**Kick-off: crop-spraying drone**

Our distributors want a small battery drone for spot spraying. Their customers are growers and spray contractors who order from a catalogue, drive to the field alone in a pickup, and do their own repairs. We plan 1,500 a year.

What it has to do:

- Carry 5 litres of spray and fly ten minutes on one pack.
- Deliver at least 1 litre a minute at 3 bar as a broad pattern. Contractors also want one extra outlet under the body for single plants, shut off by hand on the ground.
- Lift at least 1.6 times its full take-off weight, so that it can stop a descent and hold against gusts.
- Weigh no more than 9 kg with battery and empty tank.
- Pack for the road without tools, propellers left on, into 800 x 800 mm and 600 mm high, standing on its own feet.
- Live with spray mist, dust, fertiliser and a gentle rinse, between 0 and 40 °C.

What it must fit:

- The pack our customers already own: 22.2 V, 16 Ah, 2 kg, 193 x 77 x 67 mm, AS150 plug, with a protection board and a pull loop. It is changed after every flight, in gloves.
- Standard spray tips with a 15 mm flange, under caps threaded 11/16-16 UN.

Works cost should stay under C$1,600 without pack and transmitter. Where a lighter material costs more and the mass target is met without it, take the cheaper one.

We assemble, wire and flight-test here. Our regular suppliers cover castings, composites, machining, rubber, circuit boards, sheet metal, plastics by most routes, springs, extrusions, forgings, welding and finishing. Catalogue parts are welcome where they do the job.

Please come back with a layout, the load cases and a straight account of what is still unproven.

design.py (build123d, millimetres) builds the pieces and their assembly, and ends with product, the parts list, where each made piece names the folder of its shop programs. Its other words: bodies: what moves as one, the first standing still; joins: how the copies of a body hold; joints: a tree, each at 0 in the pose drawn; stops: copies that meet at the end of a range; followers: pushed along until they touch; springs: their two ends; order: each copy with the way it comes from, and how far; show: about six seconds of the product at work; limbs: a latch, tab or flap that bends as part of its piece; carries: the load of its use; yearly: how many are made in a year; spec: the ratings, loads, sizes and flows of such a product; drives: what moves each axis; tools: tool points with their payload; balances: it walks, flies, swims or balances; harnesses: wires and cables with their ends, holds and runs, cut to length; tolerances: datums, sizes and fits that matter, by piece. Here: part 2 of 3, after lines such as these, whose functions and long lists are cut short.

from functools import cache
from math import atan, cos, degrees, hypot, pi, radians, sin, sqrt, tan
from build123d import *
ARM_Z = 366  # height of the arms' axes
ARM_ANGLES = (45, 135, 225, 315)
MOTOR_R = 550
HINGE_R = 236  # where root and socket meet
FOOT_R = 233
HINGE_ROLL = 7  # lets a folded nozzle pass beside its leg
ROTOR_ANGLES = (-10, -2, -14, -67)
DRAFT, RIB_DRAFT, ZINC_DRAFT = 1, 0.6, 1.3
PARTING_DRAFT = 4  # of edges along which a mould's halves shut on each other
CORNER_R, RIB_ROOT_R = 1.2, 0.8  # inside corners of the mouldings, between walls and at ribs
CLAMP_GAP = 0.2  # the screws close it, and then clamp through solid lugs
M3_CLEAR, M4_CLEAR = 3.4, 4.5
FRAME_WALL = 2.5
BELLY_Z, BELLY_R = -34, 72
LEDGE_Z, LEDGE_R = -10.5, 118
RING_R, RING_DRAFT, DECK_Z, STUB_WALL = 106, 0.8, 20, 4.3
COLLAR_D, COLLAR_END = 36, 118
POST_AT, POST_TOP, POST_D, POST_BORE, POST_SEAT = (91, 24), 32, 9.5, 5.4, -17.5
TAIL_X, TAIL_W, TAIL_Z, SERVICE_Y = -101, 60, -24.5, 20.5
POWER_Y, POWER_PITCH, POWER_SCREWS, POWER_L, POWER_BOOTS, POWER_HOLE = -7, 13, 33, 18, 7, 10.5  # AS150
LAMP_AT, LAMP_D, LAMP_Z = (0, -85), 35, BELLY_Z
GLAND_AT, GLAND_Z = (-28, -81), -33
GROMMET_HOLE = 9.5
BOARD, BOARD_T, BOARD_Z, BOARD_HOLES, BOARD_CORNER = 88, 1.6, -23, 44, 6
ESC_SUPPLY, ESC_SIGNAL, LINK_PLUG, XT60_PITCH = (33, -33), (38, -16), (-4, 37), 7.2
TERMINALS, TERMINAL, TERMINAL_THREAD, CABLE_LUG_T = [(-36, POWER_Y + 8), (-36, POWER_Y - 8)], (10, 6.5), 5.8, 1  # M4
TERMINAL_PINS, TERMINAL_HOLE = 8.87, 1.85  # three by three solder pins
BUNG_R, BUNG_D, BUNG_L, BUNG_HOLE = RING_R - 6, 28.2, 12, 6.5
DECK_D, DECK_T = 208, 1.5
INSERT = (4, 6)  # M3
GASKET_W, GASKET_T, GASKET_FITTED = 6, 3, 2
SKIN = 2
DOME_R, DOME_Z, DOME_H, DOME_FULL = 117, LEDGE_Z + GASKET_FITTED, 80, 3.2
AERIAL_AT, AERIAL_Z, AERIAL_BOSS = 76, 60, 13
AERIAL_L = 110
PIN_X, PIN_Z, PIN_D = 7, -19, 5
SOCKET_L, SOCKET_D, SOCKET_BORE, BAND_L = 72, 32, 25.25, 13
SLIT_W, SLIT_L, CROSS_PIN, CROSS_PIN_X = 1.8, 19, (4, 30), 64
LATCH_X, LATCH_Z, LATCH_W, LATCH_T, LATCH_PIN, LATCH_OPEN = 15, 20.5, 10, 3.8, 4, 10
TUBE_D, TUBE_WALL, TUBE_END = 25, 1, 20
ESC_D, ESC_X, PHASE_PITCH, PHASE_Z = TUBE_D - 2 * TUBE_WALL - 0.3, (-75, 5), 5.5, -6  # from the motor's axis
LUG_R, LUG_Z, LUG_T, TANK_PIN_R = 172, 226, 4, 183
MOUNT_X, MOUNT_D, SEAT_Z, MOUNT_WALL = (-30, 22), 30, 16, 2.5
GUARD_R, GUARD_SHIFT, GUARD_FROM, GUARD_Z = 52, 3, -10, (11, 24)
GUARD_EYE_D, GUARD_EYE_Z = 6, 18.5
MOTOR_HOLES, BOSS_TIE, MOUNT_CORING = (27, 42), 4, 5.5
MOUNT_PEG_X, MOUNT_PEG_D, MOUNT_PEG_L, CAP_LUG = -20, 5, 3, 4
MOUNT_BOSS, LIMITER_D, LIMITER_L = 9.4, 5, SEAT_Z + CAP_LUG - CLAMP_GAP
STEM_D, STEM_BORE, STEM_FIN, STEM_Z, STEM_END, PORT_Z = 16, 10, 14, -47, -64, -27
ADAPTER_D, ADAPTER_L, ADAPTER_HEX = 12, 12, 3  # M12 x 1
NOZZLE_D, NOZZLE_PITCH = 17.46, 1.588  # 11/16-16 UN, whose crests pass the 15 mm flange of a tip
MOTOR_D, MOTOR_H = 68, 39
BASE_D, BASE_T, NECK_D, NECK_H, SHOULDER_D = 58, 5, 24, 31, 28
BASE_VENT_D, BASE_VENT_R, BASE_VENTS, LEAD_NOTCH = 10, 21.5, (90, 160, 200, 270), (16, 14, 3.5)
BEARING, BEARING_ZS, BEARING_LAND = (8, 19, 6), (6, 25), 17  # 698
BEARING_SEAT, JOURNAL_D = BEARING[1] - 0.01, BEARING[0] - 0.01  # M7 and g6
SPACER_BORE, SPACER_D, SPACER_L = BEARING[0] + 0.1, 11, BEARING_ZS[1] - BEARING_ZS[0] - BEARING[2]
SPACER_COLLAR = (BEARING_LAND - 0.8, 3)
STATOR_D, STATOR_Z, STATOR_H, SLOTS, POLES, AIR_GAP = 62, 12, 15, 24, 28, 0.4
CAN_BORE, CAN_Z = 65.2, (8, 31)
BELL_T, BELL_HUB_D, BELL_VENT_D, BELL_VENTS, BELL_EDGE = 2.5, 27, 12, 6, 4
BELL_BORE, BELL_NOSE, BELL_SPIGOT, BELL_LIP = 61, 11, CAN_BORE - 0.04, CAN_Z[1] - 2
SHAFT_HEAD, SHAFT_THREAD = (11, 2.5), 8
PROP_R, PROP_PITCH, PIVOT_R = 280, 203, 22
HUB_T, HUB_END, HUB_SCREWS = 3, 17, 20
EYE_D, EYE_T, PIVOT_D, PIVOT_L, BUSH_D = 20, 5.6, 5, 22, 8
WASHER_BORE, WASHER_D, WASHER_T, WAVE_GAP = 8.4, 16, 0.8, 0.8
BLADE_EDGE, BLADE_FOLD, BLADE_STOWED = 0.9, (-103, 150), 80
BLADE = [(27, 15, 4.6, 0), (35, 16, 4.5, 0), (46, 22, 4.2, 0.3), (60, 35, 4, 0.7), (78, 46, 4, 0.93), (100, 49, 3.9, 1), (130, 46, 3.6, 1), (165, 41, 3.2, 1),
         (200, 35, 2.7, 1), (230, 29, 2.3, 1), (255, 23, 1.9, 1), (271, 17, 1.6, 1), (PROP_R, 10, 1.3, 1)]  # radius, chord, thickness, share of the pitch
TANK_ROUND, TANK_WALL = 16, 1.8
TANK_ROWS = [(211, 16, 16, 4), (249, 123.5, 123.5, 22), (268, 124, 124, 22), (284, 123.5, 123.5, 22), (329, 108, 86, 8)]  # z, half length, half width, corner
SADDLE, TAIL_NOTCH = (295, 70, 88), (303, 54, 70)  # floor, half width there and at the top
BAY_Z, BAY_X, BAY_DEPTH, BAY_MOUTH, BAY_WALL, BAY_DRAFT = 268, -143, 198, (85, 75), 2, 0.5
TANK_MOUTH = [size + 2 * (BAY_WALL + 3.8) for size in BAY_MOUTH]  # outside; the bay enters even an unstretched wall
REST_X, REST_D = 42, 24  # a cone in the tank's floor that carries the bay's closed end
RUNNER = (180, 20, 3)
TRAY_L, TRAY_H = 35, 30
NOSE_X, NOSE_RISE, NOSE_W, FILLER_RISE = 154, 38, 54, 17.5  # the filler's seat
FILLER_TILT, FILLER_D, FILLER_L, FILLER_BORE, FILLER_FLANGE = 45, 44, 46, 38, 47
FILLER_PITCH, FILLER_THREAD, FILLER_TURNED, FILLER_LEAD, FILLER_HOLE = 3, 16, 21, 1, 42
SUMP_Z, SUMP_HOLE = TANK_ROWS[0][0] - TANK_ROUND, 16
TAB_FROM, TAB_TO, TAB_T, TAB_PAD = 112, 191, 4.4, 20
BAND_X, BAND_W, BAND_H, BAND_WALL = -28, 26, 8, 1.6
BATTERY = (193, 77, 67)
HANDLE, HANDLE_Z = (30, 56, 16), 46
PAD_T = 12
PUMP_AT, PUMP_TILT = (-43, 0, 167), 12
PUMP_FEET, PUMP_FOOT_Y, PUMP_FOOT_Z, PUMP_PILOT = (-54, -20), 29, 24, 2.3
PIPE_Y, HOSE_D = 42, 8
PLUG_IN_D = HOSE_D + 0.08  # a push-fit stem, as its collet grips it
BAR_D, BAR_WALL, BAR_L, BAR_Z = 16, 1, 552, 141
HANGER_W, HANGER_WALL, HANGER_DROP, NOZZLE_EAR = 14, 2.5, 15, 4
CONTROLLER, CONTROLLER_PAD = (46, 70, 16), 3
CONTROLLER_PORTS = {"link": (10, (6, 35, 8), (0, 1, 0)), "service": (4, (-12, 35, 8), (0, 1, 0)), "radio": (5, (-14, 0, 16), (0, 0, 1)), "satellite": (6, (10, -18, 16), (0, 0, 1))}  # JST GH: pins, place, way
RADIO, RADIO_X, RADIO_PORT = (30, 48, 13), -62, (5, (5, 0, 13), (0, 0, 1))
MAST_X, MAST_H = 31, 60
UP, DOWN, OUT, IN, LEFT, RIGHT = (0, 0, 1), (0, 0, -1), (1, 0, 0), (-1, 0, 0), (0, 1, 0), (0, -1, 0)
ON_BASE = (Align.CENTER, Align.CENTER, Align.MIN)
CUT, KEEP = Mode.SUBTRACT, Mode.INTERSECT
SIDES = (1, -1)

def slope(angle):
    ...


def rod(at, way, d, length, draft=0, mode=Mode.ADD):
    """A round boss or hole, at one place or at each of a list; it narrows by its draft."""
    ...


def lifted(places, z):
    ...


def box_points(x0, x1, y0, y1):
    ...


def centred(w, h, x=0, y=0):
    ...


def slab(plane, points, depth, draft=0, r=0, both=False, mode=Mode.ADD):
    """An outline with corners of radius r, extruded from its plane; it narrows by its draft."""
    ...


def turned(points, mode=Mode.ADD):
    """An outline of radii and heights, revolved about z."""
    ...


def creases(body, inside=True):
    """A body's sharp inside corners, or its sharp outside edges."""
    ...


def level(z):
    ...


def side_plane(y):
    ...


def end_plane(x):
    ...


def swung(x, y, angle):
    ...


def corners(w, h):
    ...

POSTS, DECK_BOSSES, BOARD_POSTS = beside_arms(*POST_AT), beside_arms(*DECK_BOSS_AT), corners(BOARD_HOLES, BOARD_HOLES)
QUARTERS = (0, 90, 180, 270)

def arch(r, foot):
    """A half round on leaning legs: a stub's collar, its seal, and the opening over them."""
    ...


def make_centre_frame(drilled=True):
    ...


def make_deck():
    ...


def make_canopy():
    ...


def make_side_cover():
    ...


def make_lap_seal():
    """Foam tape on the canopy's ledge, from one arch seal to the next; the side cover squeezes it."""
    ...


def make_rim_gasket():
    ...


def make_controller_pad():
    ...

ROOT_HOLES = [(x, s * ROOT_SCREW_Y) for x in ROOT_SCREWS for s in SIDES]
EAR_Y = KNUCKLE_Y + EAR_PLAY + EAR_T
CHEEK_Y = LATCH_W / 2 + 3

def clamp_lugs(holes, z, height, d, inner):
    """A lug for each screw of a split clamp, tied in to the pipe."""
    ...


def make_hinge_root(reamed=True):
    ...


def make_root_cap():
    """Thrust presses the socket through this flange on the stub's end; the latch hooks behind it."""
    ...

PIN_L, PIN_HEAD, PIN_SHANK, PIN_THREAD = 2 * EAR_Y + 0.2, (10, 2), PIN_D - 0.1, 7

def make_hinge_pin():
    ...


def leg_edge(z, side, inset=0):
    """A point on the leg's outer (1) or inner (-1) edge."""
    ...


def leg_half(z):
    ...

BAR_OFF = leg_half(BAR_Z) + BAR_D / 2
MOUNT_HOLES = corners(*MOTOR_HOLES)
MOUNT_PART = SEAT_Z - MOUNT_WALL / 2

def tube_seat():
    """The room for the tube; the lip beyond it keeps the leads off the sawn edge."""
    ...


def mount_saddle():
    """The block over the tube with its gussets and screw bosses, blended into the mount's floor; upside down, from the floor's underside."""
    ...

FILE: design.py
@cache
def make_motor_mount():
    under = SEAT_Z - MOUNT_WALL
    with BuildPart() as ends:  # the guard's two ends lean away from the parting
        slab(Plane.XZ, [(GUARD_FROM + 2, 0), (-60, 0), (-60, 30), (GUARD_FROM + 4, 30), (GUARD_FROM, MOUNT_PART)], 60, both=True)
        rod((GUARD_SHIFT, 0, 0), UP, 2 * GUARD_R - 10, 30, mode=CUT)
    with BuildPart() as mount:
        for z in GUARD_Z:
            way = UP if z > MOUNT_PART else DOWN
            rod((GUARD_SHIFT, 0, MOUNT_PART), way, 2 * GUARD_R, abs(z - MOUNT_PART), DRAFT)
            rod((GUARD_SHIFT, 0, MOUNT_PART), way, 2 * (GUARD_R - 3), abs(z - MOUNT_PART), -DRAFT, CUT)
        fillet(mount.edges().group_by(Axis.Z)[0] + mount.edges().group_by(Axis.Z)[-1], 1)
        rod((GUARD_SHIFT, 0, under), UP, 2 * (GUARD_R - 1), MOUNT_WALL)
        fillet(creases(mount), CORNER_R)
        add(Pos(0, 0, under) * Rot(180, 0, 0) * mount_saddle())
        slab(Plane.XY, [(x, s * y) for s in SIDES for x, y in ((60, 60), (GUARD_FROM + 0.1, 60), (GUARD_FROM + 0.1, 36), (-20, 25), (MOUNT_X[0], 16.5))[::s]], 30, mode=KEEP)
        add(ends.part, mode=CUT)
        with BuildSketch(level(under)):
            with Locations((37.4, 0)):
                RectangleRounded(25.4, 20, 3)  # for the motor's leads
            with Locations(*(swung(40, 0, s * a) for s in SIDES for a in (40, 70))):
                Circle(8)
        extrude(amount=MOUNT_WALL, mode=CUT)
        rod(lifted(MOUNT_HOLES, SEAT_Z), DOWN, LIMITER_D + 0.1, SEAT_Z, -RIB_DRAFT, CUT)
        add(tube_seat(), mode=CUT)
        for s in SIDES:  # cored out beside the tube
            slab(level(SEAT_Z - MOUNT_CORING), box_points(MOUNT_X[0] + 2.8, MOUNT_X[1] - 2.8, s * 10.6 - 1.7, s * 10.6 + 1.7), MOUNT_CORING, -3, r=CORNER_R, mode=CUT)
        fillet(creases(mount).filter_by(lambda e: abs(e.center().Z - SEAT_Z + MOUNT_CORING) < 0.01), RIB_ROOT_R)
        rod((MOUNT_PEG_X, 0, TUBE_D / 2 + 0.5), DOWN, MOUNT_PEG_D, MOUNT_PEG_L, DRAFT)
        rod((GUARD_SHIFT + GUARD_R, 0, GUARD_EYE_Z), IN, GUARD_EYE_D, 5, DRAFT, CUT)
    return mount.part


@cache
def make_mount_cap():
    split_z = -CLAMP_GAP / 2
    with BuildPart() as cap:
        rod((MOUNT_X[0], 0, 0), OUT, MOUNT_D, MOUNT_X[1] - MOUNT_X[0] + 8)
        slab(Plane.XZ, [(MOUNT_X[0], split_z), (MOUNT_X[0] + 0.3, -16), (MOUNT_X[1] - 1, -16), (MOUNT_X[1] + 7, split_z)], 20, both=True, mode=KEEP)
        clamp_lugs(MOUNT_HOLES, split_z, -CAP_LUG, MOUNT_BOSS, TUBE_D / 2 - 1)
        fillet(creases(cap), CORNER_R)
        add(tube_seat(), mode=CUT)
        rod((MOUNT_PEG_X, 0, -TUBE_D / 2 - 0.5), UP, MOUNT_PEG_D, MOUNT_PEG_L, DRAFT)
        for at in MOUNT_HOLES:
            rod((*at, split_z), DOWN, LIMITER_D + 0.3, CAP_LUG, -RIB_DRAFT, CUT)
    return cap.part


PORT_X, PORT_D, PORT_CORE = -13, 13, 6.6


@cache
def make_nozzle_stem(tapped=True):
    top, reach = -4, STEM_FIN + 4
    with BuildPart() as bore:
        rod((0, 0, STEM_Z), UP, STEM_BORE, -MOUNT_D / 2 - 0.5 - STEM_Z, RIB_DRAFT)
        fillet(bore.edges().sort_by(Axis.Z)[-1], CORNER_R)
    with BuildPart() as stem:
        slab(level(top), centred(2.8, 2 * reach), STEM_Z - top, RIB_DRAFT)
        slab(level(top), centred(2 * reach, 2.8), STEM_Z - top, RIB_DRAFT)
        for a in (45, -45):
            slab(level(top).rotated((0, 0, a)), box_points(0, reach * sqrt(2), -1.3, 1.3), STEM_Z - top, RIB_DRAFT)
        rod((0, 0, STEM_Z), UP, STEM_D, top - STEM_Z, -RIB_DRAFT)
        fillet(creases(stem), CORNER_R)
        rod((MOUNT_X[0], 0, 0), OUT, MOUNT_D, 70)
        split(bisect_by=level(top), keep=Keep.BOTTOM)
        fillet(creases(stem), RIB_ROOT_R)
        turned([(0, top), (0, STEM_Z), (STEM_D / 2 - 0.5, STEM_Z), (STEM_FIN, -MOUNT_D / 2), (STEM_FIN + 0.2, top)], KEEP)
        rod((0, 0, STEM_Z), UP, STEM_D, top - STEM_Z, -RIB_DRAFT)
        rod((PORT_X, 0, PORT_Z), OUT, PORT_D, -PORT_X, -DRAFT)
        rod((MOUNT_X[0], 0, 0), OUT, TUBE_D + 2, 70, mode=CUT)
        add(make_mount_cap())
        add(bore.part, mode=CUT)
        rod((PORT_X, 0, PORT_Z), OUT, PORT_CORE, -PORT_X, DRAFT, CUT)
        if tapped:
            rod((PORT_X, 0, PORT_Z), OUT, 8, -PORT_X, mode=CUT)  # M8 x 1 for the hose fitting
            rod((0, 0, STEM_Z), UP, ADAPTER_D, ADAPTER_L + 2, mode=CUT)
            rod((0, 0, STEM_Z), UP, ADAPTER_D - 1, ADAPTER_L + 4, mode=CUT)
    return stem.part


# Motor and propeller

BASE_PROFILE = [(BASE_D / 2, 0), (BASE_D / 2, BASE_T), (SHOULDER_D / 2, BASE_T), (SHOULDER_D / 2, STATOR_Z), (NECK_D / 2 - 0.02, STATOR_Z), (NECK_D / 2 - 0.02, NECK_H - 0.5), (NECK_D / 2 - 0.52, NECK_H)]
SHAFT_D, SHAFT_SEAT_D, SHAFT_Z = BEARING[0], BEARING[0] + 0.03, BEARING_ZS[0] + 0.5


@cache
def make_motor_base():
    seat, low = BEARING_SEAT / 2, BEARING_ZS[0] + BEARING[2]
    with BuildPart() as base:
        turned([*BASE_PROFILE, (seat + 0.4, NECK_H), (seat, NECK_H - 0.4), (seat, BEARING_ZS[1]), (BEARING_LAND / 2, BEARING_ZS[1]), (BEARING_LAND / 2, low), (seat, low), (seat, 0.4), (seat + 0.4, 0)])
        with BuildSketch():
            with Locations(*MOUNT_HOLES):
                Circle(1.5)
            with Locations(*(swung(BASE_VENT_R, 0, a) for a in BASE_VENTS)):
                Circle(BASE_VENT_D / 2)
            with Locations((LEAD_NOTCH[0] + 10, 0)):
                RectangleRounded(20, *LEAD_NOTCH[1:])
        extrude(amount=BASE_T, mode=CUT)
    return base.part


@cache
def make_motor_bell():
    """With shaft, can and magnets on it, it is balanced to grade G2.5 by putty under its top."""
    r, under, spigot, lip = MOTOR_D / 2, MOTOR_H - BELL_T, BELL_SPIGOT / 2, BELL_LIP
    with BuildPart() as bell:
        turned([(SHAFT_D / 2, NECK_H), (BELL_NOSE / 2, NECK_H), (BELL_NOSE / 2, NECK_H + 1), (BELL_HUB_D / 2, NECK_H + 1), (BELL_HUB_D / 2, under), (BELL_BORE / 2, under), (BELL_BORE / 2, lip),
                (spigot - 0.3, lip), (spigot, lip + 0.3), (spigot, CAN_Z[1]), (r, CAN_Z[1]), (r, MOTOR_H), (SHAFT_D / 2 + 0.3, MOTOR_H), (SHAFT_D / 2, MOTOR_H - 0.3)])
        fillet(bell.edges().group_by(Axis.Z)[-1].sort_by(SortBy.LENGTH)[-1], BELL_EDGE)
        with BuildSketch(level(MOTOR_H)):
            with PolarLocations(PIVOT_R, BELL_VENTS):
                Circle(BELL_VENT_D / 2)
            with PolarLocations(HUB_SCREWS / 2, 2, 90):
                Circle(1.5)
        extrude(amount=NECK_H - MOTOR_H, mode=CUT)
    return bell.part


SHAFT_PROFILE = [(JOURNAL_D / 2 - 0.5, SHAFT_Z), (JOURNAL_D / 2, SHAFT_Z + 0.5), (JOURNAL_D / 2, NECK_H), (SHAFT_SEAT_D / 2, NECK_H + 0.1), (SHAFT_SEAT_D / 2, MOTOR_H),
                 (SHAFT_HEAD[0] / 2, MOTOR_H), (SHAFT_HEAD[0] / 2, MOTOR_H + SHAFT_HEAD[1])]


@cache
def make_motor_shaft():
    """Its head takes the thrust from the bell, and centres the propeller. It slides into the bearings, and ends short so that its screw clamps them."""
    with BuildPart() as shaft:
        turned([(0, SHAFT_Z), *SHAFT_PROFILE, (0, MOTOR_H + SHAFT_HEAD[1])])
        rod((0, 0, SHAFT_Z), UP, 4, SHAFT_THREAD, mode=CUT)
        rod((0, 0, SHAFT_Z), UP, 3.3, SHAFT_THREAD + 2.5, mode=CUT)
    return shaft.part


SPACER_END = (SPACER_L - SPACER_COLLAR[1]) / 2


@cache
def make_bearing_spacer():
    """Carries the shaft screw's force from one inner ring to the other; its collar keeps it in line until the shaft is in."""
    with BuildPart() as spacer:
        rod((0, 0, 0), UP, SPACER_D, SPACER_L)
        rod((0, 0, SPACER_END), UP, *SPACER_COLLAR)
        rod((0, 0, 0), UP, SPACER_BORE, SPACER_L, mode=CUT)
    return spacer.part


@cache
def make_hub_plate():
    with BuildPart() as plate:
        with BuildSketch() as outline:
            SlotCenterToCenter(2 * PIVOT_R, HUB_END)
            Circle(HUB_SCREWS / 2 + 5)
            fillet(outline.vertices().filter_by(lambda v: abs(v.X) < PIVOT_R - 1), 5)
            Circle(SHAFT_HEAD[0] / 2 + 0.1, mode=CUT)
            with PolarLocations(PIVOT_R, 2):
                Circle(PIVOT_D / 2 + 0.1, mode=CUT)
            with PolarLocations(HUB_SCREWS / 2, 2, 90):
                Circle(M3_CLEAR / 2, mode=CUT)
        extrude(amount=HUB_T)
    return plate.part


@cache
def make_hub_strap():
    with BuildPart() as strap:
        with BuildSketch() as outline:
            Rectangle(2 * PIVOT_R, 11)
            with PolarLocations(PIVOT_R, 2):
                Circle(HUB_END / 2)
            fillet(outline.vertices().filter_by(lambda v: abs(v.X) < PIVOT_R - 1), 5)
            with PolarLocations(PIVOT_R, 2):
                Circle(PIVOT_D / 2 + 0.1, mode=CUT)
        extrude(amount=HUB_T)
    return strap.part


def chord_line(row, hand):
    """Leading and trailing edge of a blade's section; hand 1 turns anticlockwise, seen from above."""
    r, chord, thick, share = row
    pitch = atan(PROP_PITCH / (2 * pi * r)) * share
    ahead = 0.5 - 0.15 * share
    return [Vector(r - PIVOT_R, hand * f * chord * cos(pitch), f * chord * sin(pitch)) for f in (ahead, ahead - 1)]


def blade(hand):
    sections = []
    for row in BLADE:
        nose, tail = chord_line(row, hand)
        swell, upper = row[2] - BLADE_EDGE, 0.5 + 0.45 * row[3]
        shape = ((0, 0), (0.08, 0.55), (0.3, 1), (0.65, 0.68), (1, 0))
        back, face = ([nose + (tail - nose) * f + Vector(0, 0, s * (BLADE_EDGE / 2 + part * swell * h)) for f, h in shape] for s, part in ((1, upper), (-1, 1 - upper)))
        steps = [f for f, h in shape]
        sections.append(Face(Wire([Edge.make_spline(back, parameters=steps), Edge.make_line(back[-1], face[-1]), Edge.make_spline(face, parameters=steps), Edge.make_line(face[0], back[0])])))
    with BuildPart() as part:
        loft(sections)
        rod((0, 0, -EYE_T / 2), UP, EYE_D, EYE_T)
        rod((0, 0, -EYE_T / 2), UP, BUSH_D + 0.2, EYE_T, mode=CUT)
    return part.part


@cache
def make_blade_ccw():
    return blade(1)


@cache
def make_blade_cw():
    return blade(-1)


# Tank

FILLER_WAY = Vector(sin(radians(FILLER_TILT)), 0, cos(radians(FILLER_TILT)))
FILLER_AT = Vector(NOSE_X - FILLER_RISE, 0, BAY_Z + FILLER_RISE) + FILLER_WAY * TANK_ROUND
FLOOR_RISE = (TANK_ROWS[1][0] - TANK_ROWS[0][0]) / (TANK_ROWS[1][1] - TANK_ROWS[0][1])


@cache
def tank_core():
    top = TANK_ROWS[-1][0]
    back = NOSE_X - NOSE_RISE - 2
    with BuildPart() as nose:
        slab(Plane.XZ, [(NOSE_X, BAY_Z), (back, BAY_Z + NOSE_X - back), (back, TANK_ROWS[1][0])], 100, both=True)
        slab(Plane.XY, [(NOSE_X, -NOSE_W / 4), (NOSE_X, NOSE_W / 4), (back, NOSE_W), (back, -NOSE_W)], top, mode=KEEP)
    with BuildPart() as core:
        for z, x, y, corner in TANK_ROWS:
            with BuildSketch(level(z)) as row:
                Rectangle(2 * x, 2 * y)
                chamfer(row.vertices(), corner)
        loft(ruled=True)
        add(nose.part)
        for plane, (z, low, high) in ((Plane.XZ, SADDLE), (Plane.YZ, TAIL_NOTCH)):
            slab(plane, [(-low, z), (low, z), (high, top), (high, top + 5), (-high, top + 5), (-high, top)], 150, both=True, mode=CUT)
    return core.part


@cache
def tank_body(inset, past=0):
    """The tank as blown, with the mouth for the battery bay, which runs on by past."""
    w, h = (size - 2 * inset for size in TANK_MOUTH)
    top = BAY_Z - BAY_MOUTH[1] / 2 - BAY_WALL + (REST_X - REST_D / 2 - BAY_X) * slope(BAY_DRAFT) - TANK_WALL + inset
    with BuildPart() as rest:
        rod((REST_X, 0, top), DOWN, REST_D + 1.5 * inset, 40, -16)
        fillet(rest.edges().sort_by(Axis.Z)[-1], 3 + inset)
    with BuildPart() as body:
        add(tank_core())
        offset(amount=TANK_ROUND - inset, kind=Kind.ARC)
        with BuildSketch(end_plane(BAY_X - past)) as mouth:
            Polygon(*((s * (w / 2 + bulge), BAY_Z + s * z) for s in SIDES for bulge, z in ((0, -h / 2), (0.7, 0), (0, h / 2))), align=None)
            fillet(mouth.vertices().filter_by(lambda v: abs(v.Y - BAY_Z) > 1), 7 - inset)
        extrude(amount=52 + past)
        fillet(body.edges(Select.NEW), 1 + inset)
        add(rest.part, mode=CUT)
    return body.part


@cache
def make_tank():
    with BuildPart() as tank:
        add(tank_body(0))
        add(tank_body(TANK_WALL, 1), mode=CUT)
        rod(FILLER_AT, -FILLER_WAY, FILLER_HOLE, 5, mode=CUT)
        rod((0, 0, SUMP_Z), UP, SUMP_HOLE, 5, mode=CUT)
    return tank.part


@cache
def make_filler_neck(threaded=True):
    r = FILLER_D / 2
    with BuildPart() as neck:
        rod((0, 0, 0), UP, FILLER_FLANGE, 2.8)
        rod((0, 0, 0), UP, FILLER_D + 1.5, FILLER_L, RIB_DRAFT)
        rod((0, 0, 0), DOWN, FILLER_HOLE - 0.3, 2.5, 5)  # centres it in the tank's hole for spin welding
        rod((0, 0, -2.5), UP, FILLER_BORE, FILLER_L + 2.5, RIB_DRAFT, CUT)
        if threaded:
            turned([(r - FILLER_LEAD, FILLER_L), (r, FILLER_L - FILLER_LEAD), (r, FILLER_L - FILLER_TURNED), (r + 2, FILLER_L - FILLER_TURNED - 2), (r + 2, FILLER_L)], CUT)
    return neck.part


BAY_FLANGE, BAY_LIP = 2.5, 1.5
STRAP_X, STRAP_Z, STRAP_W = -5, -22, 16


@cache
def make_battery_bay():
    """From the middle of the tank's mouth. A blind sleeve in the liquid, with a tray behind."""
    w, h = BAY_MOUTH
    seat = (TANK_MOUTH[0] + 2, TANK_MOUTH[1] + 0.6)
    with BuildPart() as flange:  # its lip centres it on the mouth's outside, which the blow mould sizes
        slab(end_plane(-BAY_FLANGE), centred(*(size + 2 * BAY_LIP for size in seat)), BAY_FLANGE + BAY_LIP, DRAFT, r=7 + BAY_LIP)
        slab(end_plane(0), centred(*seat), BAY_LIP, -DRAFT, r=7, mode=CUT)
    with BuildPart() as bay:
        slab(end_plane(0), centred(w + 2 * BAY_WALL + 1.4, h + 2 * BAY_WALL + 1.4), -TRAY_L, BAY_DRAFT, r=5.7)
        slab(Plane.XZ, [(0, -h), (0, h / 2 - 8), (-14, TRAY_H - h / 2), (4 - TRAY_L, TRAY_H - 2 - h / 2), (-TRAY_L, TRAY_H - 8 - h / 2), (-TRAY_L, -h)], w, both=True, mode=KEEP)
        slab(end_plane(0), centred(w + 2 * BAY_WALL, h + 2 * BAY_WALL), BAY_DEPTH + BAY_WALL, BAY_DRAFT, r=5)
        add(flange.part)
        grow = 2 * TRAY_L * slope(BAY_DRAFT)
        slab(end_plane(-TRAY_L), centred(w + grow, h + grow), TRAY_L + BAY_DEPTH, BAY_DRAFT, r=3.3, mode=CUT)
        slab(Plane.XZ, centred(3, STRAP_W + 1, STRAP_X - 0.5, STRAP_Z), w, both=True, mode=CUT)
    return bay.part


@cache
def make_pack_runner():  # four centre the pack in its bay, and give way on one that is 2.5 mm over size
    with BuildPart() as runner:
        slab(Plane.XY, centred(*RUNNER[:2], BATTERY[0] / 2), RUNNER[2])
    return runner.part


@cache
def make_battery_pad():
    with BuildPart() as pad:
        slab(Plane.XY, centred(24, 66), PAD_T, r=4)
    return pad.part


def corner_floor(r):
    """Height of the tank's underside along a diagonal."""
    (z0, r0), (z1, r1) = ((z, (x + y - corner) / sqrt(2)) for z, x, y, corner in TANK_ROWS[:2])
    rise = (z1 - z0) / (r1 - r0)
    return z0 + (r - r0) * rise - TANK_ROUND * hypot(1, rise)


@cache
def make_tank_tab():
    """About its pin. The welding jig holds all four by their pin holes."""
    def under(r, drop=0):
        return (r - TANK_PIN_R, corner_floor(r) - LUG_Z - drop)

    end, pad_end = TAB_TO - TANK_PIN_R, 162
    with BuildPart() as tab:
        slab(Plane.XZ, [under(TAB_FROM + 2, 1), (TAB_FROM + 2 - TANK_PIN_R, -10), (end, -10), (end, 7), under(pad_end - 1, 1)], TAB_T / 2, both=True)
        slab(Plane.XZ, [under(TAB_FROM), under(TAB_FROM, 3), under(pad_end, 3), under(pad_end)], TAB_PAD / 2, RIB_DRAFT, both=True)
        rod((0, -TAB_T / 2, 0), LEFT, 5.2, TAB_T, mode=CUT)
        rod((-31, -TAB_T / 2, -3.5), LEFT, 4, TAB_T, mode=CUT)
    return tab.part


PUMP_PLACE = Pos(PUMP_AT) * Rot(0, PUMP_TILT, 0)
PUMP_PAD_PLACE = PUMP_PLACE * Pos(0, 0, PUMP_FOOT_Z)
PUMP_HOLES = [(x, s * PUMP_FOOT_Y) for x in PUMP_FEET for s in SIDES]
REAR_FLOOR = Plane((-TANK_ROWS[0][1], 0, TANK_ROWS[0][0]), x_dir=(1, 0, -FLOOR_RISE), z_dir=(FLOOR_RISE, 0, 1)).offset(-TANK_ROUND)
PAD_FACE = Plane(PUMP_PAD_PLACE.inverse() * REAR_FLOOR.location)


@cache
def make_pump_pad():
    with BuildPart() as pad:
        slab(level(30), box_points(PUMP_FEET[0] - 6, PUMP_FEET[1] + 6, -PUMP_FOOT_Y - 6, PUMP_FOOT_Y + 6), -30, r=6)
        split(bisect_by=PAD_FACE.offset(-2.4), keep=Keep.TOP)
        for at in PUMP_HOLES:
            rod((*at, 0), UP, 7, 25, -DRAFT)
        split(bisect_by=PAD_FACE, keep=Keep.BOTTOM)
        for x, y in PUMP_HOLES:
            rod((x, y, 0), UP, PUMP_PILOT, -PAD_FACE.to_local_coords(Vector(x, y, 0)).Z - 1.8, RIB_DRAFT, CUT)
    return pad.part


@cache
def band_section(out):
    """The tank's right flank in section, grown by out; over the saddle it rises with the draft of a parting."""
    flank = [(-y, z) for z, x, y, corner in TANK_ROWS]
    (y0, z0), (y1, z1) = flank[-2:]
    brow = y0 + (y1 - y0) * (SADDLE[0] - z0) / (z1 - z0)
    with BuildSketch(Plane.YZ) as section:
        Polygon((0, SADDLE[0] - brow * slope(PARTING_DRAFT)), (brow, SADDLE[0]), *flank[-2::-1], (0, flank[0][1]), align=None)
        offset(amount=TANK_ROUND + out)
    return section.sketch


BAND_Y = -TANK_ROWS[2][2] - TANK_ROUND - BAND_H
BAND_ENDS = [(-50, 180), (-50, 230), (-106, 290), (-106, 340)]


def band_body(inset):
    with BuildPart() as body:
        extrude(band_section(BAND_H - inset), BAND_W, both=True)
        slab(side_plane(BAND_Y - 1), centred(BAND_W - 2 * inset, 200, 0, BAY_Z), -120, -RIB_DRAFT, mode=KEEP)
    return body.part


@cache
def make_cable_guard():
    """The black band on the tank's flank: a channel for the leads of pump and flow meter."""
    with BuildPart() as guard:
        add(band_body(0))
        add(band_body(BAND_WALL), mode=CUT)
        extrude(band_section(0), BAND_W, both=True, mode=CUT)
        slab(Plane.YZ, [(0, 180), (0, 340), *BAND_ENDS[::-1]], BAND_W, both=True, mode=CUT)
    return guard.part


@cache
def ring(bore, d, height):
    with BuildPart() as part:
        rod((0, 0, 0), UP, d, height)
        rod((0, 0, 0), UP, bore, height, mode=CUT)
    return part.part


def xt60_pin(side, angle):
    """A pin of the socket that stands across a corner of the board."""
    return swung(*tuple(Vector(ESC_SUPPLY) + Vector(swung(side * XT60_PITCH / 2, 0, 45)))[:2], angle)


@cache
def make_power_board():
    with BuildPart() as board:
        slab(Plane.XY, centred(BOARD, BOARD), BOARD_T, r=BOARD_CORNER)
        rod(lifted(corners(BOARD_HOLES, BOARD_HOLES), 0), UP, 3.2, BOARD_T, mode=CUT)
        rod([(*xt60_pin(s, a), 0) for a in QUARTERS for s in SIDES], UP, 4.5, BOARD_T, mode=CUT)
        with Locations(*TERMINALS), GridLocations(TERMINAL_PINS / 2, TERMINAL_PINS / 2, 3, 3):
            Cylinder(TERMINAL_HOLE / 2, BOARD_T, align=ON_BASE, mode=CUT)
    return board.part


# Standard parts

@cache
def screw(kind, d, length):
    across, high, key = {("cap", 3): (5.5, 3, 2.5), ("button", 3): (5.7, 1.65, 2), ("button", 4): (7.6, 2.2, 2.5), ("button", 5): (9.5, 2.75, 3), ("tapping", 2.9): (5.5, 2.4, 2)}[kind, d]
    shoulder = {"cap": [(across / 2, high - 0.3), (across / 2 - 0.25, high)], "button": [(across / 2, 0.15 * high), (0.45 * across, 0.4 * high), (0.23 * across, high)],
                "tapping": [(across / 2, 1.4), (1.8, high)]}[kind]
    tip = [(0.3, -length), (d / 2, 2.3 - length)] if kind == "tapping" else [(0.38 * d, -length), (d / 2, 0.12 * d - length)]
    with BuildPart() as part:
        turned([(0, -length), *tip, (d / 2, 0), (across / 2, 0), *shoulder, (0, high)])
        with BuildSketch(level(high)):
            RegularPolygon(key / 2, 6, major_radius=False)
        extrude(amount=-0.55 * high, mode=CUT)
    return part.part


@cache
def nut(d, flats, height, collar=0):
    with BuildPart() as part:
        with BuildSketch():
            RegularPolygon(flats / 2, 6, major_radius=False)
        extrude(amount=height)
        if collar:
            rod((0, 0, height), UP, 0.94 * flats, collar, 14)
        rod((0, 0, 0), UP, d, height + collar, mode=CUT)
    return part.part


@cache
def revolved(*points):
    with BuildPart() as part:
        turned(points)
    return part.part


def make_insert():
    return revolved(*box_points(1.5, INSERT[0] / 2, -INSERT[1], 0))


@cache
def washer_screw(length):
    """M3 with a captive washer, from the washer's face."""
    with BuildPart() as part:
        add(Pos(0, 0, 0.5) * screw("cap", 3, length))
        rod((0, 0, 0), UP, 7, 0.5)
    return part.part


def make_latch_pin():
    r, knurl = LATCH_PIN / 2, 2 * CHEEK_Y - 2.5
    return revolved((0, 0), (r - 0.4, 0), (r, 0.6), (r, knurl), (r + 0.04, knurl), (r + 0.04, 2 * CHEEK_Y), (0, 2 * CHEEK_Y))  # the knurl is drawn at its mean diameter


@cache
def make_arch_seal():
    with BuildPart() as seal:
        for r, mode in ((COLLAR_D / 2 + GASKET_T, Mode.ADD), (COLLAR_D / 2, CUT)):
            extrude(end_plane(DOME_R - GASKET_W) * arch(r, LEDGE_Z), GASKET_W, mode=mode)
    return seal.part


def detent_pin(grip):  # its sprung ball is drawn as a ring
    return revolved((0, -3), (5, -3), (5, 0), (2.5, 0), (2.5, grip), (2.95, grip + 0.6), (2.5, grip + 1.8), (2, grip + 3), (0, grip + 3))


def make_grommet():
    r, bore, lip = GROMMET_HOLE / 2, 2, 5.7
    return revolved((bore, -1.5), (lip, -1.5), (lip, 0), (r, 0), (r, FRAME_WALL), (lip, FRAME_WALL), (r, FRAME_WALL + 1.5), (bore, FRAME_WALL + 1.5))


def make_stub_bung():  # slit, to go over the arm's lead
    r, bore = BUNG_D / 2, BUNG_HOLE / 2
    return revolved((bore, -2), (r + 0.7, -2), (r + 0.7, 0), (r, 0), (r, BUNG_L - 2), (r - 1, BUNG_L), (r - 3, BUNG_L), (r - 3, 3), (bore + 2, 3), (bore + 2, 6), (bore, 6))


def make_cross_pin():
    r, length = CROSS_PIN[0] / 2, CROSS_PIN[1]
    return revolved((0, 0), (r - 0.4, 0), (r, 0.4), (r, length - 0.4), (r - 0.4, length), (0, length))


@cache
def make_wave_washer():
    """One bow, drawn a little higher than its gap."""
    t, rise = 0.3, WAVE_GAP - 0.1
    with BuildPart() as washer:
        with BuildSketch(Plane.XZ):
            with BuildLine():
                for z in (0, t):
                    ThreePointArc((-WASHER_D / 2 - 0.1, z), (0, z + rise), (WASHER_D / 2 + 0.1, z))
                for s in SIDES:
                    Line((s * (WASHER_D / 2 + 0.1), 0), (s * (WASHER_D / 2 + 0.1), t))
            make_face()
        extrude(amount=WASHER_D, both=True)
        add(ring(WASHER_BORE, WASHER_D, 2), mode=KEEP)
    return washer.part


def make_bar_plug():
    r = BAR_D / 2
    return revolved((0, 3), (r - 2, 3), (r, 1.5), (r, 0), (r - BAR_WALL + 0.04, 0), (r - BAR_WALL + 0.04, -10), (r - 2.5, -11), (r - 2.5, 1), (0, 1))


@cache
def make_ear_clamp():
    bore = SOCKET_D - 2 * (SOCKET_L - BAND_L) * slope(RIB_DRAFT)
    with BuildPart() as band:
        rod((0, 0, 0), OUT, bore + 1.2, BAND_L - 1, RIB_DRAFT)
        slab(end_plane(2), centred(7, 6, 0, bore / 2 + 1), BAND_L - 5, r=1)
        slab(end_plane(2), centred(5.4, 2.4, 0, bore / 2 + 2), BAND_L - 5, mode=CUT)
        rod((0, 0, 0), OUT, bore, BAND_L, RIB_DRAFT, CUT)
    return band.part


@cache
def make_bar_tie():
    """Drawn tight round leg and bar, at 45 degrees to both."""
    wide, half = 4.8, leg_half(BAR_Z + 14)
    reach = (leg_edge(BAR_Z, 1)[0] - leg_edge(BAR_Z, -1)[0]) / sqrt(2) + wide / 2 + 2
    with BuildSketch() as inner:
        Rectangle(2 * reach, 2 * half)
        Polygon(*((s * (wide / 2 + BAR_D / sqrt(2) * cos(radians(a)) * 1.02), BAR_OFF + BAR_D / 2 * sin(radians(a)) * 1.01) for s in SIDES for a in range(0, 91, 15)[::s]), align=None)
        Polygon((reach, half), (wide / 2 + 10, BAR_OFF + 4), (-wide / 2 - 10, BAR_OFF + 4), (-reach, half), align=None)
    with BuildPart() as tie:
        with BuildSketch():
            add(inner.sketch)
            offset(amount=1.3)
            with Locations((reach + 2.5, half - 2)):
                Rectangle(7, 6)
            with Locations((reach + 9, half - 2)):
                Rectangle(10, 1.3)
            add(inner.sketch, mode=CUT)
        extrude(amount=wide / 2, both=True)
    return tie.part


# Bought parts of the motor

@cache
def make_stator_core():
    with BuildPart() as core:
        with BuildSketch():
            Circle(STATOR_D / 2)
            Circle(STATOR_D / 2 - 1, mode=CUT)
            with PolarLocations(STATOR_D / 2, SLOTS, 180 / SLOTS):
                Rectangle(4, 1.8, mode=CUT)
            Circle(19)
            with PolarLocations(24.4, SLOTS):
                Rectangle(12, 2.4)
            Circle(NECK_D / 2, mode=CUT)
        extrude(amount=STATOR_H)
    return core.part


LEAD_END = (25, 3)  # where the phase leads leave the motor


@cache
def make_stator_winding():
    with BuildPart() as coil:
        slab(end_plane(19.6), centred(4.6, STATOR_H + 5.6, 0, STATOR_H / 2), 9.8, r=1.8)
        slab(end_plane(19.6), centred(2.4, STATOR_H, 0, STATOR_H / 2), 9.8, mode=CUT)
    with BuildPart() as winding:
        turned(box_points(19, 22, -4, -2))
        with PolarLocations(0, SLOTS):
            add(coil.part)
        slab(level(-3.5), box_points(19.5, LEAD_END[0], -6, 6), LEAD_END[1] + 1.2 - STATOR_Z)
    return winding.part


@cache
def make_magnets():
    with BuildPart() as magnets:
        turned(box_points(STATOR_D / 2 + AIR_GAP, BELL_SPIGOT / 2, -1, STATOR_H))
        with BuildSketch():
            with PolarLocations(STATOR_D / 2, POLES):
                Rectangle(6, 1.2)
        extrude(amount=STATOR_H, mode=CUT)
    return magnets.part


# Bought electrics

@cache
def make_speed_controller():
    """It plugs the arm's tube, which sheds its 10 W in the rotor's wash. The pegs of mount and cap stand in its groove."""
    r, (inner, outer) = ESC_D / 2, ESC_X
    floor, near, far = TUBE_D / 2 - MOUNT_PEG_L, *(MOUNT_PEG_X - s * (MOUNT_PEG_D / 2 + 0.5) for s in SIDES)
    with BuildPart() as esc:
        with BuildSketch():
            Polygon((inner, 0), (outer, 0), (outer, r), (far, r), (far, floor), (near, floor), (near, r), (inner + 1, r), (inner, r - 1), align=None)
        revolve(axis=Axis.X)
        rod([(outer, n * PHASE_PITCH, PHASE_Z) for n in (-1, 0, 1)], IN, 4, 1, mode=CUT)  # sockets for 4 mm bullets
    return esc.part


@cache
def make_power_terminal():
    with BuildPart() as terminal:
        slab(Plane.XY, centred(TERMINAL[0], TERMINAL[0]), TERMINAL[1])
        rod((0, 0, TERMINAL[1]), DOWN, 4, TERMINAL_THREAD, mode=CUT)
        with BuildSketch():
            with GridLocations(TERMINAL_PINS / 2, TERMINAL_PINS / 2, 3, 3):
                Rectangle(1.1, 1.1)
        extrude(amount=-2.5)
    return terminal.part


@cache
def cased(size, *ports):
    with BuildPart() as case:
        slab(Plane.XY, centred(*size[:2]), size[2], r=3)
        chamfer(case.edges().group_by(Axis.Z)[-1], 1)
        for pins, at, out in ports:
            slab(Plane(at, x_dir=OUT, z_dir=out), centred(1.25 * pins + 1.5, 3.2), -3, mode=CUT)
    return case.part


def make_satellite_receiver():
    return revolved((2, 0), (20, 0), (20, 9), (16, 12), (0, 12), (0, 7), (2, 7))


@cache
def make_mast():
    with BuildPart() as mast:
        with BuildSketch():
            RegularPolygon(4, 6, major_radius=False)
        extrude(amount=MAST_H)
        rod((0, 0, MAST_H), UP, 4, 6)
        rod((0, 0, 0), UP, 4, 9, mode=CUT)
    return mast.part


SMA_D = 6.35  # 1/4-36 UNS


def make_aerial_socket():
    return revolved((0, -8), (1.8, -8), (1.8, -3.6), (4.2, -3.6), (4.2, -SKIN), (SMA_D / 2, -SKIN), (SMA_D / 2, 8), (0, 8))

def make_aerial():
    return revolved((SMA_D / 2, 0), (5, 0), (5, 10), (4.3, 11), (4.6, 13), (4.6, 24), (4.2, 26), (3.6, AERIAL_L - 3), (2.4, AERIAL_L - 0.8), (0, AERIAL_L), (0, 5), (SMA_D / 2, 5))


@cache
def make_status_lamp():
    with BuildPart() as lamp:
        rod((0, 0, 0), DOWN, LAMP_D, 11)
        fillet(lamp.edges().sort_by(Axis.Z)[0], 10)
        rod((0, 0, 0), UP, 12, 10)
    return lamp.part


@cache
def make_power_socket():
    with BuildPart() as socket:
        slab(Plane.XY, centred(14, POWER_SCREWS + 7), -3, r=3)
        slab(Plane.XY, centred(13.5, 2 * POWER_PITCH + 1), -POWER_L, r=6)
        for s in SIDES:
            rod((0, s * POWER_PITCH / 2, -POWER_L), UP, 11, 14, mode=CUT)
            rod((0, s * POWER_PITCH / 2, 2 - POWER_L), UP, 7, POWER_L)
            rod((0, s * POWER_PITCH / 2, 0), UP, POWER_HOLE - 0.7, POWER_BOOTS)
            rod((0, s * POWER_SCREWS / 2, 0), DOWN, M3_CLEAR, 3, mode=CUT)
    return socket.part


def make_service_socket():
    return revolved((0, -9), (5, -9), (5.5, -2), (6, -2), (6, 0), (4, 0), (4, 9), (0, 9))


@cache
def make_battery():
    with BuildPart() as pack:
        slab(Plane.YZ, centred(*BATTERY[1:], 0, BATTERY[2] / 2), BATTERY[0], r=4)
        with BuildSketch(level(HANDLE_Z)):  # the loop by which it is drawn out and carried
            RectangleRounded(2 * HANDLE[0], HANDLE[1], 10)
            RectangleRounded(2 * HANDLE[0] - 5, HANDLE[1] - 5, 7.5, mode=CUT)
        extrude(amount=HANDLE[2])
    return pack.part


@cache
def make_battery_strap():  # drawn as a straight band
    """Through both slots of the tray, with a buckle on one side and its tab on the other."""
    half = BAY_MOUTH[0] / 2 + BAY_WALL + 0.7
    with BuildPart() as strap:
        slab(Plane.XY, centred(1.6, 2 * half + 2), STRAP_W / 2, both=True)
        for s in SIDES:
            slab(Plane.XY, centred(9, 3, -2, s * (half + 1.5)), STRAP_W / 2 + 1.5, r=1, both=True)
    return strap.part


# Bought plumbing

CAP_D, CAP_H, CAP_SEAL, CAP_TOP = 53, 17, 1.6, 4
BREATHER_D, BREATHER_STEM, BREATHER_BORE, BREATHER_L, RELIEF_R, RELIEF_D = 12, 5, 3, 9, 4.5, 1.2


@cache
def make_filler_cap():
    with BuildPart() as cap:
        turned([(FILLER_D / 2, CAP_SEAL), (FILLER_D / 2, CAP_TOP - CAP_H), (CAP_D / 2, CAP_TOP - CAP_H), (CAP_D / 2, CAP_TOP - 1.5), (CAP_D / 2 - 1.5, CAP_TOP),
                (BREATHER_STEM / 2, CAP_TOP), (BREATHER_STEM / 2, CAP_SEAL)])
        rod([(*swung(CAP_D / 2 + 1.2, 0, a), 6 - CAP_H) for a in range(0, 360, 20)], UP, 5, CAP_H, mode=CUT)
        rod([(0, s * RELIEF_R, 0) for s in SIDES], UP, RELIEF_D, CAP_TOP, mode=CUT)
    return cap.part


def make_cap_breather():  # its bill is drawn round and shut
    """The duckbill lets air in as the pump draws. The umbrella keeps the liquid in, and lifts off the cap's relief holes when the tank warms."""
    r, stem, bore, tip = BREATHER_D / 2, BREATHER_STEM / 2, BREATHER_BORE / 2, CAP_TOP - BREATHER_L
    return revolved((bore, CAP_TOP + 1), (stem, CAP_TOP + 1), (r, CAP_TOP + 0.4), (r, CAP_TOP), (stem, CAP_TOP), (stem, CAP_SEAL), (stem + 0.7, CAP_SEAL), (stem, 0),
                    (0.7, tip), (0, tip), (0, tip + 0.6), (bore, 0))


OUTLET_Z, OUTLET_TURN, OUTLET_REACH = 161, 25, 20


@cache
def make_sump_outlet():
    drop = OUTLET_Z - SUMP_Z
    with BuildPart() as outlet:
        turned([(0, 8), (SUMP_HOLE / 2 - 0.1, 8), (SUMP_HOLE / 2 - 0.1, 0), (12, 0), (12, -3), (7, -5), (7, drop + 12), (10.5, drop + 10), (10.5, drop - 7), (8.5, drop - 9), (0, drop - 9)])
        rod((0, 0, drop), OUT, 15, OUTLET_REACH)
        rod((0, 0, drop - 3), UP, 9, 9.5 - drop, mode=CUT)
        rod((0, 0, drop), OUT, 5, OUTLET_REACH, mode=CUT)
        for a in (0, 60, 120):
            rod((*swung(-9, 0, a), 4), (*swung(1, 0, a), 0), 3.6, 18, mode=CUT)
    return outlet.part


PORT_Y, CRANK_X, HEAD_SCREWS = 26, -24, corners(34, 34)


@cache
def make_pump_body():
    with BuildPart() as body:
        rod((-58, 0, 0), IN, 40, 70)
        rod((-12, 0, 0), IN, 46, 46)
        slab(end_plane(-12), centred(44, 44), -7, r=6)
        slab(level(PUMP_FOOT_Z), box_points(PUMP_FEET[0] - 6, PUMP_FEET[1] + 6, -PUMP_FOOT_Y - 6, PUMP_FOOT_Y + 6), -3, r=5)
        slab(level(PUMP_FOOT_Z), box_points(*PUMP_FEET, -10, 10), -8)
        rod(lifted(PUMP_HOLES, PUMP_FOOT_Z), DOWN, M3_CLEAR, 3, mode=CUT)
        rod((-64, 0, 0), IN, 28, 64, mode=CUT)
        rod((-12, 0, 0), IN, 36, 38, mode=CUT)
        rod((-12, 0, 0), IN, 5.06, 60, mode=CUT)
        rod([(-12, y, z) for y, z in HEAD_SCREWS], IN, 3, 7, mode=CUT)
    return body.part


@cache
def make_pump_end_cap():
    with BuildPart() as cap:
        rod((-128, 0, 0), IN, 40, 6, 10)
        rod((-128, 0, 0), IN, 14, 9)
        rod((-128, 0, 0), OUT, 28, 5.8)
        rod((-122, 0, 0), IN, 5.06, 13, mode=CUT)
    return cap.part


@cache
def make_pump_rotor():
    with BuildPart() as rotor:
        rod((CRANK_X, 0, 0), IN, 5, 134.9 + CRANK_X)
        rod((-64.1, 0, 0), IN, 9, 58)
        rod((-70, 0, 0), IN, 27, 40)
        rod((CRANK_X, 0, 1), IN, 14, 8)
    return rotor.part


@cache
def make_pump_diaphragm():
    with BuildPart() as diaphragm:
        slab(end_plane(-12), centred(44, 44), 2, r=6)
        rod((-12, 0, 0), IN, 22, 19)
        rod((CRANK_X + 0.5, 0, 0), IN, 16.1, 10, mode=CUT)
        rod([(-12, y, z) for y, z in HEAD_SCREWS], OUT, M3_CLEAR, 2, mode=CUT)
    return diaphragm.part


@cache
def make_pump_head():
    with BuildPart() as head:
        slab(end_plane(-10), centred(44, 44), 26, r=6)
        rod((16, 0, 0), OUT, 32, 8, 10)
        rod([(8, y, z) for y, z in HEAD_SCREWS], OUT, 6.2, 8, mode=CUT)
        rod([(8, y, z) for y, z in HEAD_SCREWS], IN, M3_CLEAR, 18, mode=CUT)
        rod((0, -PORT_Y, 0), LEFT, 17, 2 * PORT_Y)
        rod((0, -PORT_Y, 0), LEFT, HOSE_D, 2 * PORT_Y, mode=CUT)
        rod((-10, 0, 0), OUT, 26, 8, mode=CUT)
    return head.part


@cache
def push_fitting(stem, *ports):
    """A stem (way, length) that plugs into the part before it, and push-in ports (way, length) for 8 mm hose."""
    with BuildPart() as fitting:
        Box(14, 14, 14)
        fillet(fitting.edges(), 3)
        for way, length in (stem, *ports):
            rod((0, 0, 0), way, 13, length)
        rod((0, 0, 0), stem[0], PLUG_IN_D, stem[1] + 7)
        for way, length in (stem, *ports):
            rod(Vector(way) * -2.6, way, 5, length + 10, mode=CUT)
        for way, length in ports:
            rod(Vector(way) * (length - 7), way, HOSE_D, 7, mode=CUT)
    return fitting.part


ELBOW_L, METER_L, TEE_L = 15, 30, 11


@cache
def make_flow_meter():
    with BuildPart() as meter:
        rod((0, 0, 0), OUT, 14, METER_L)
        rod((0, 0, 0), IN, PLUG_IN_D, 7)
        rod((METER_L / 2, 0, -8), UP, 24, 18)
        rod((-7, 0, 0), OUT, 5, METER_L + 7, mode=CUT)
        rod((METER_L, 0, 0), IN, HOSE_D, 7, mode=CUT)
    return meter.part


FITTING_L = 19


@cache
def make_hose_fitting():
    with BuildPart() as fitting:
        with BuildSketch(level(3)):
            RegularPolygon(7, 6, major_radius=False)
        extrude(amount=9)
        turned([(0, -8), (4, -8), (4, 0), (6, 0), (6, FITTING_L), (0, FITTING_L)])
        rod((0, 0, -8), UP, 5, FITTING_L + 8, mode=CUT)
    return fitting.part


@cache
def make_nozzle_adapter():
    with BuildPart() as adapter:
        with BuildSketch():
            RegularPolygon(9, 6, major_radius=False)
        extrude(amount=-ADAPTER_HEX)
        rod((0, 0, 0), UP, ADAPTER_D, ADAPTER_L)
        rod((0, 0, 0), DOWN, NOZZLE_D, STEM_Z - STEM_END)
        rod((0, 0, ADAPTER_L), DOWN, 8.4, 40, mode=CUT)
    return adapter.part


TIP_FLANGE, FILTER_FLANGE = 2, 2


@cache
def make_nozzle_cap():
    """From the end of the stem that it screws on."""
    seat, top = -TIP_FLANGE - FILTER_FLANGE, STEM_Z - STEM_END - ADAPTER_HEX - 0.8
    with BuildPart() as cap:
        rod((0, 0, top), DOWN, 26, 21, 4)
        slab(Plane.XZ, [(-17, top), (-15.5, top - 21), (15.5, top - 21), (17, top)], 2.5, r=1.5, both=True)
        rod((0, 0, seat), UP, NOZZLE_D, 21, mode=CUT)
        rod((0, 0, seat), DOWN, 12.2, 10, mode=CUT)
    return cap.part


@cache
def spray_tip(length, d):
    with BuildPart() as tip:
        turned([(3, 0), (7.5, 0), (7.5, -TIP_FLANGE), (6, -TIP_FLANGE), (6, -6), (d / 2, -7), (d / 2, 1.5 - length), (d / 2 - 1.5, -length), (0.5, -length), (0.5, 4 - length), (3, 6 - length)])
        slab(Plane.XZ, [(-1.2, -length), (1.2, -length), (0, 2.5 - length)], d, both=True, mode=CUT)
    return tip.part


def make_tip_filter():  # mesh and ball valve are left undrawn
    return revolved((2.5, -FILTER_FLANGE), (7.5, -FILTER_FLANGE), (7.5, 0), (4, 0), (4, 24), (2.5, 24))


BODY_PORT_Z, CHECK_Z, BODY_END, BODY_PORT_Y = -18, -49, -82, 16


@cache
def make_nozzle_body():
    """From the hole in its swivel ear."""
    with BuildPart() as body:
        slab(Plane.XZ, [(-25, BODY_PORT_Z), (-11, -6), (21, -9), (21, -25), (8, -31), (-11, -31)], 8, r=2, both=True)
        slab(Plane.XZ.rotated((0, 0, ARM_ANGLES[3])), centred(10, 12, 0, -2), NOZZLE_EAR / 2, r=2, both=True)
        rod((0, -BODY_PORT_Y, BODY_PORT_Z), LEFT, 18, 2 * BODY_PORT_Y)
        rod((0, 0, -20), DOWN, 20, 46)
        rod((0, 0, BODY_END), UP, NOZZLE_D, 20)
        rod((0, 10, CHECK_Z), RIGHT, 28, 16)
        rod((0, -4, CHECK_Z), RIGHT, 33, 16, 5)
        rod((-4, -4, 0), (1, 1, 0), M3_CLEAR, 12, mode=CUT)
        rod((0, 0, BODY_END), UP, 8.4, BODY_PORT_Z + 5 - BODY_END, mode=CUT)
        rod((0, 0, BODY_PORT_Z), LEFT, HOSE_D, BODY_PORT_Y, mode=CUT)
    return body.part


VALVE_L = 30


@cache
def make_valve_body():
    with BuildPart() as valve:
        rod((0, -VALVE_L / 2, 0), LEFT, 14, VALVE_L)
        rod((0, -VALVE_L / 2, 0), RIGHT, PLUG_IN_D, 7)
        rod((0, 0, -8), UP, 17, 17)
        rod((0, -VALVE_L, 0), LEFT, 5, 2 * VALVE_L, mode=CUT)
        rod((0, 0, -6), UP, 11.06, 15, mode=CUT)
    return valve.part


@cache
def make_valve_plug():
    with BuildPart() as plug:
        rod((0, 0, -6), UP, 11, 16)
        slab(level(9.1), centred(4, 20), 6, r=1.5)
        rod((0, -6, 0), LEFT, 5, 12, mode=CUT)
    return plug.part


# Where everything sits

BODY = Pos(0, 0, ARM_Z)
ALONG_X, ALONG_Y, FLIP = Rot(0, 90, 0), Rot(-90, 0, 0), Rot(180, 0, 0)
ARMS = [Rot(0, 0, a) * BODY for a in ARM_ANGLES]
ROOTS = [arm * Pos(HINGE_R, 0, 0) for arm in ARMS]
HINGES = [root * Rot(HINGE_ROLL, 0, 0) for root in ROOTS]
LEGS = [Rot(0, 0, a) * Pos(FOOT_R, 0, 0) for a in ARM_ANGLES]
LUGS = [Rot(0, 0, a) * Pos(TANK_PIN_R, 0, LUG_Z) for a in ARM_ANGLES]
MOUNTS = [arm * Pos(MOTOR_R, 0, 0) for arm in ARMS]
FRONT, REAR = (0, 3), (1, 2)
MOTORS = [mount * Pos(0, 0, SEAT_Z) for mount in MOUNTS]
ROTORS = [motor * Rot(0, 0, turn - a) for motor, turn, a in zip(MOTORS, ROTOR_ANGLES, ARM_ANGLES)]
HANDS = (1, -1, 1, -1)
HUBS = [rotor * Pos(0, 0, MOTOR_H) for rotor in ROTORS]
PIVOTS = [hub * Rot(0, 0, a) * Pos(PIVOT_R, 0, HUB_T) for hub in HUBS for a in (0, 180)]
DECK_TOP = BODY * Pos(0, 0, DECK_Z + DECK_T)
CONTROLLER_BASE, RADIO_BASE = DECK_TOP * Pos(0, 0, CONTROLLER_PAD), DECK_TOP * Pos(RADIO_X, 0, 0)
BOARD_TOP = BODY * Pos(0, 0, BOARD_Z + BOARD_T)
LUG_SEATS = [BOARD_TOP * Pos(*at, TERMINAL[1]) for at in TERMINALS]
AERIALS = [BODY * Pos(-AERIAL_AT, s * AERIAL_AT, AERIAL_Z) for s in SIDES]
POWER, SERVICE = (BODY * Pos(TAIL_X - (TAIL_Z - BELLY_Z) * slope(DRAFT), y, TAIL_Z) * Rot(0, 90 - DRAFT, 0) for y in (POWER_Y, SERVICE_Y))
LAMP, GLAND = BODY * Pos(*LAMP_AT, LAMP_Z), BODY * Pos(*GLAND_AT, GLAND_Z)
BAY = Pos(BAY_X, 0, BAY_Z)
PACK = BAY * Pos(BAY_DEPTH - BATTERY[0], 0, -BATTERY[2] / 2)
RUNNERS = [PACK * Pos(0, 0, BATTERY[2] / 2) * Rot(a, 0, 0) * Pos(0, 0, BATTERY[2 - k % 2] / 2) for k, a in enumerate(QUARTERS)]
NECK = Pos(FILLER_AT) * Rot(0, FILLER_TILT, 0)
FILLER = NECK * Pos(0, 0, FILLER_L)
OUTLET = Pos(0, 0, SUMP_Z) * Rot(0, 0, OUTLET_TURN)
METER = Pos(PUMP_AT) * Pos(ELBOW_L, PIPE_Y, 0)
RUN_TEE = METER * Pos(METER_L + TEE_L, 0, 0)
BRANCH_TEE = RUN_TEE * Pos(2 * TEE_L, 0, 0) * Rot(-15, 0, 0)
BAR = Rot(0, 0, ARM_ANGLES[3]) * Pos(0, BAR_OFF, BAR_Z)
TIE_R = FOOT_R + leg_edge(BAR_Z, 0)[0]
TIES = [BAR * Rot(0, a, 0) * Pos(TIE_R, -BAR_OFF, 0) * Rot(0, lean, 0) for a, lean in ((180, -45), (0, 45))]
SPOT = Pos((BAR * Pos(0, 0, -HANGER_DROP)).position)
VALVE = SPOT * Pos(0, BODY_PORT_Y + VALVE_L / 2, BODY_PORT_Z)
NOZZLES = [MOUNTS[k] * Pos(0, 0, STEM_END) * Rot(0, 0, 90) for k in REAR] + [SPOT * Pos(0, 0, BODY_END)]
PORTS = [MOUNTS[k] * Pos(PORT_X, 0, PORT_Z) * Rot(0, -90, 0) for k in REAR]

if __name__ == "__main__":
    assembly = Compound(children=[
        BODY * make_centre_frame(),  # Centre frame-1
        *[BODY * Pos(*at, DECK_Z) * make_insert() for at in DECK_BOSSES],  # Deck insert
        BODY * Pos(0, 0, BOARD_Z) * make_power_board(),  # Power board-1
        *[BODY * Pos(*at, BOARD_Z + BOARD_T) * screw("tapping", 2.9, 9.5) for at in BOARD_POSTS],  # Board screw
        *[BOARD_TOP * Pos(at) * make_power_terminal() for at in TERMINALS],  # Power terminal
        *[seat * Pos(0, 0, CABLE_LUG_T) * screw("button", 4, 6) for seat in LUG_SEATS],  # Terminal screw, nylon patch
        *[arm * Pos(BUNG_R, 0, 0) * ALONG_X * make_stub_bung() for arm in ARMS],  # Stub grommet
        GLAND * make_grommet(),  # Grommet-1
        POWER * make_power_socket(),  # Power socket-1
        *[POWER * Pos(0, s * POWER_SCREWS / 2, -3) * FLIP * screw("button", 3, 10) for s in SIDES],  # Socket screw
        *[POWER * Pos(0, s * POWER_SCREWS / 2, FRAME_WALL + 0.05) * nut(3, 5.5, 2.4, 1.6) for s in SIDES],  # Socket nut
        SERVICE * make_service_socket(),  # Service socket-1
        SERVICE * Pos(0, 0, FRAME_WALL + 0.05) * nut(8, 10, 3),  # Service nut-1
        LAMP * make_status_lamp(),  # Status lamp-1
        LAMP * Pos(0, 0, FRAME_WALL) * nut(12, 15, 4),  # Lamp nut-1
        BODY * Pos(0, 0, DECK_Z) * make_deck(),  # Deck-1
        *[DECK_TOP * Pos(at) * screw("button", 3, 6) for at in DECK_BOSSES],  # Deck screw, thread lock
        DECK_TOP * make_controller_pad(),  # Damping pad-1
        CONTROLLER_BASE * cased(CONTROLLER, *CONTROLLER_PORTS.values()),  # Flight controller-1
        RADIO_BASE * cased(RADIO, RADIO_PORT),  # Radio-1
        DECK_TOP * Pos(MAST_X, 0, 0) * make_mast(),  # Mast-1
        BODY * Pos(MAST_X, 0, DECK_Z) * FLIP * screw("button", 4, 8),  # Mast screw, thread lock-1
        DECK_TOP * Pos(MAST_X, 0, MAST_H) * make_satellite_receiver(),  # Satellite receiver-1
        *[BODY * Rot(0, 0, a) * Pos(0, 0, LEDGE_Z) * make_rim_gasket() for a in QUARTERS],  # Rim gasket
        *[arm * make_arch_seal() for arm in ARMS],  # Arch seal
        BODY * make_canopy(),  # Canopy-1
        *[BODY * Rot(0, 0, a) * make_lap_seal() for a in (0, 180)],  # Lap seal
        *[BODY * Rot(0, 0, a) * make_side_cover() for a in (0, 180)],  # Side cover
        *[BODY * Pos(*at, POST_TOP) * FLIP * make_insert() for at in POSTS],  # Canopy insert
        *[BODY * Pos(*at, POST_SEAT) * FLIP * screw("cap", 3, 55) for at in POSTS],  # Canopy screw, nylon patch
        *[place * make_aerial_socket() for place in AERIALS],  # Aerial socket
        *[place * nut(SMA_D, 8, 2) for place in AERIALS],  # Aerial nut
        *[place * Pos(0, 0, 3) * make_aerial() for place in AERIALS],  # Aerial
        *[root * make_hinge_root() for root in ROOTS],  # Hinge root
        *[root * Pos(*at, -CLAMP_GAP / 2) * make_insert() for root in ROOTS for at in ROOT_HOLES],  # Root insert
        *[root * make_root_cap() for root in ROOTS],  # Root cap
        *[root * Pos(*at, CLAMP_GAP / 2 + CAP_LUG) * washer_screw(12) for root in ROOTS for at in ROOT_HOLES],  # Root screw, thread lock
        *[hinge * Pos(PIN_X, -EAR_Y, PIN_Z) * ALONG_Y * make_hinge_pin() for hinge in HINGES],  # Hinge pin
        *[hinge * Pos(PIN_X, PIN_L - EAR_Y, PIN_Z) * ALONG_Y * ring(3.2, 9, 0.8) for hinge in HINGES],  # Hinge washer
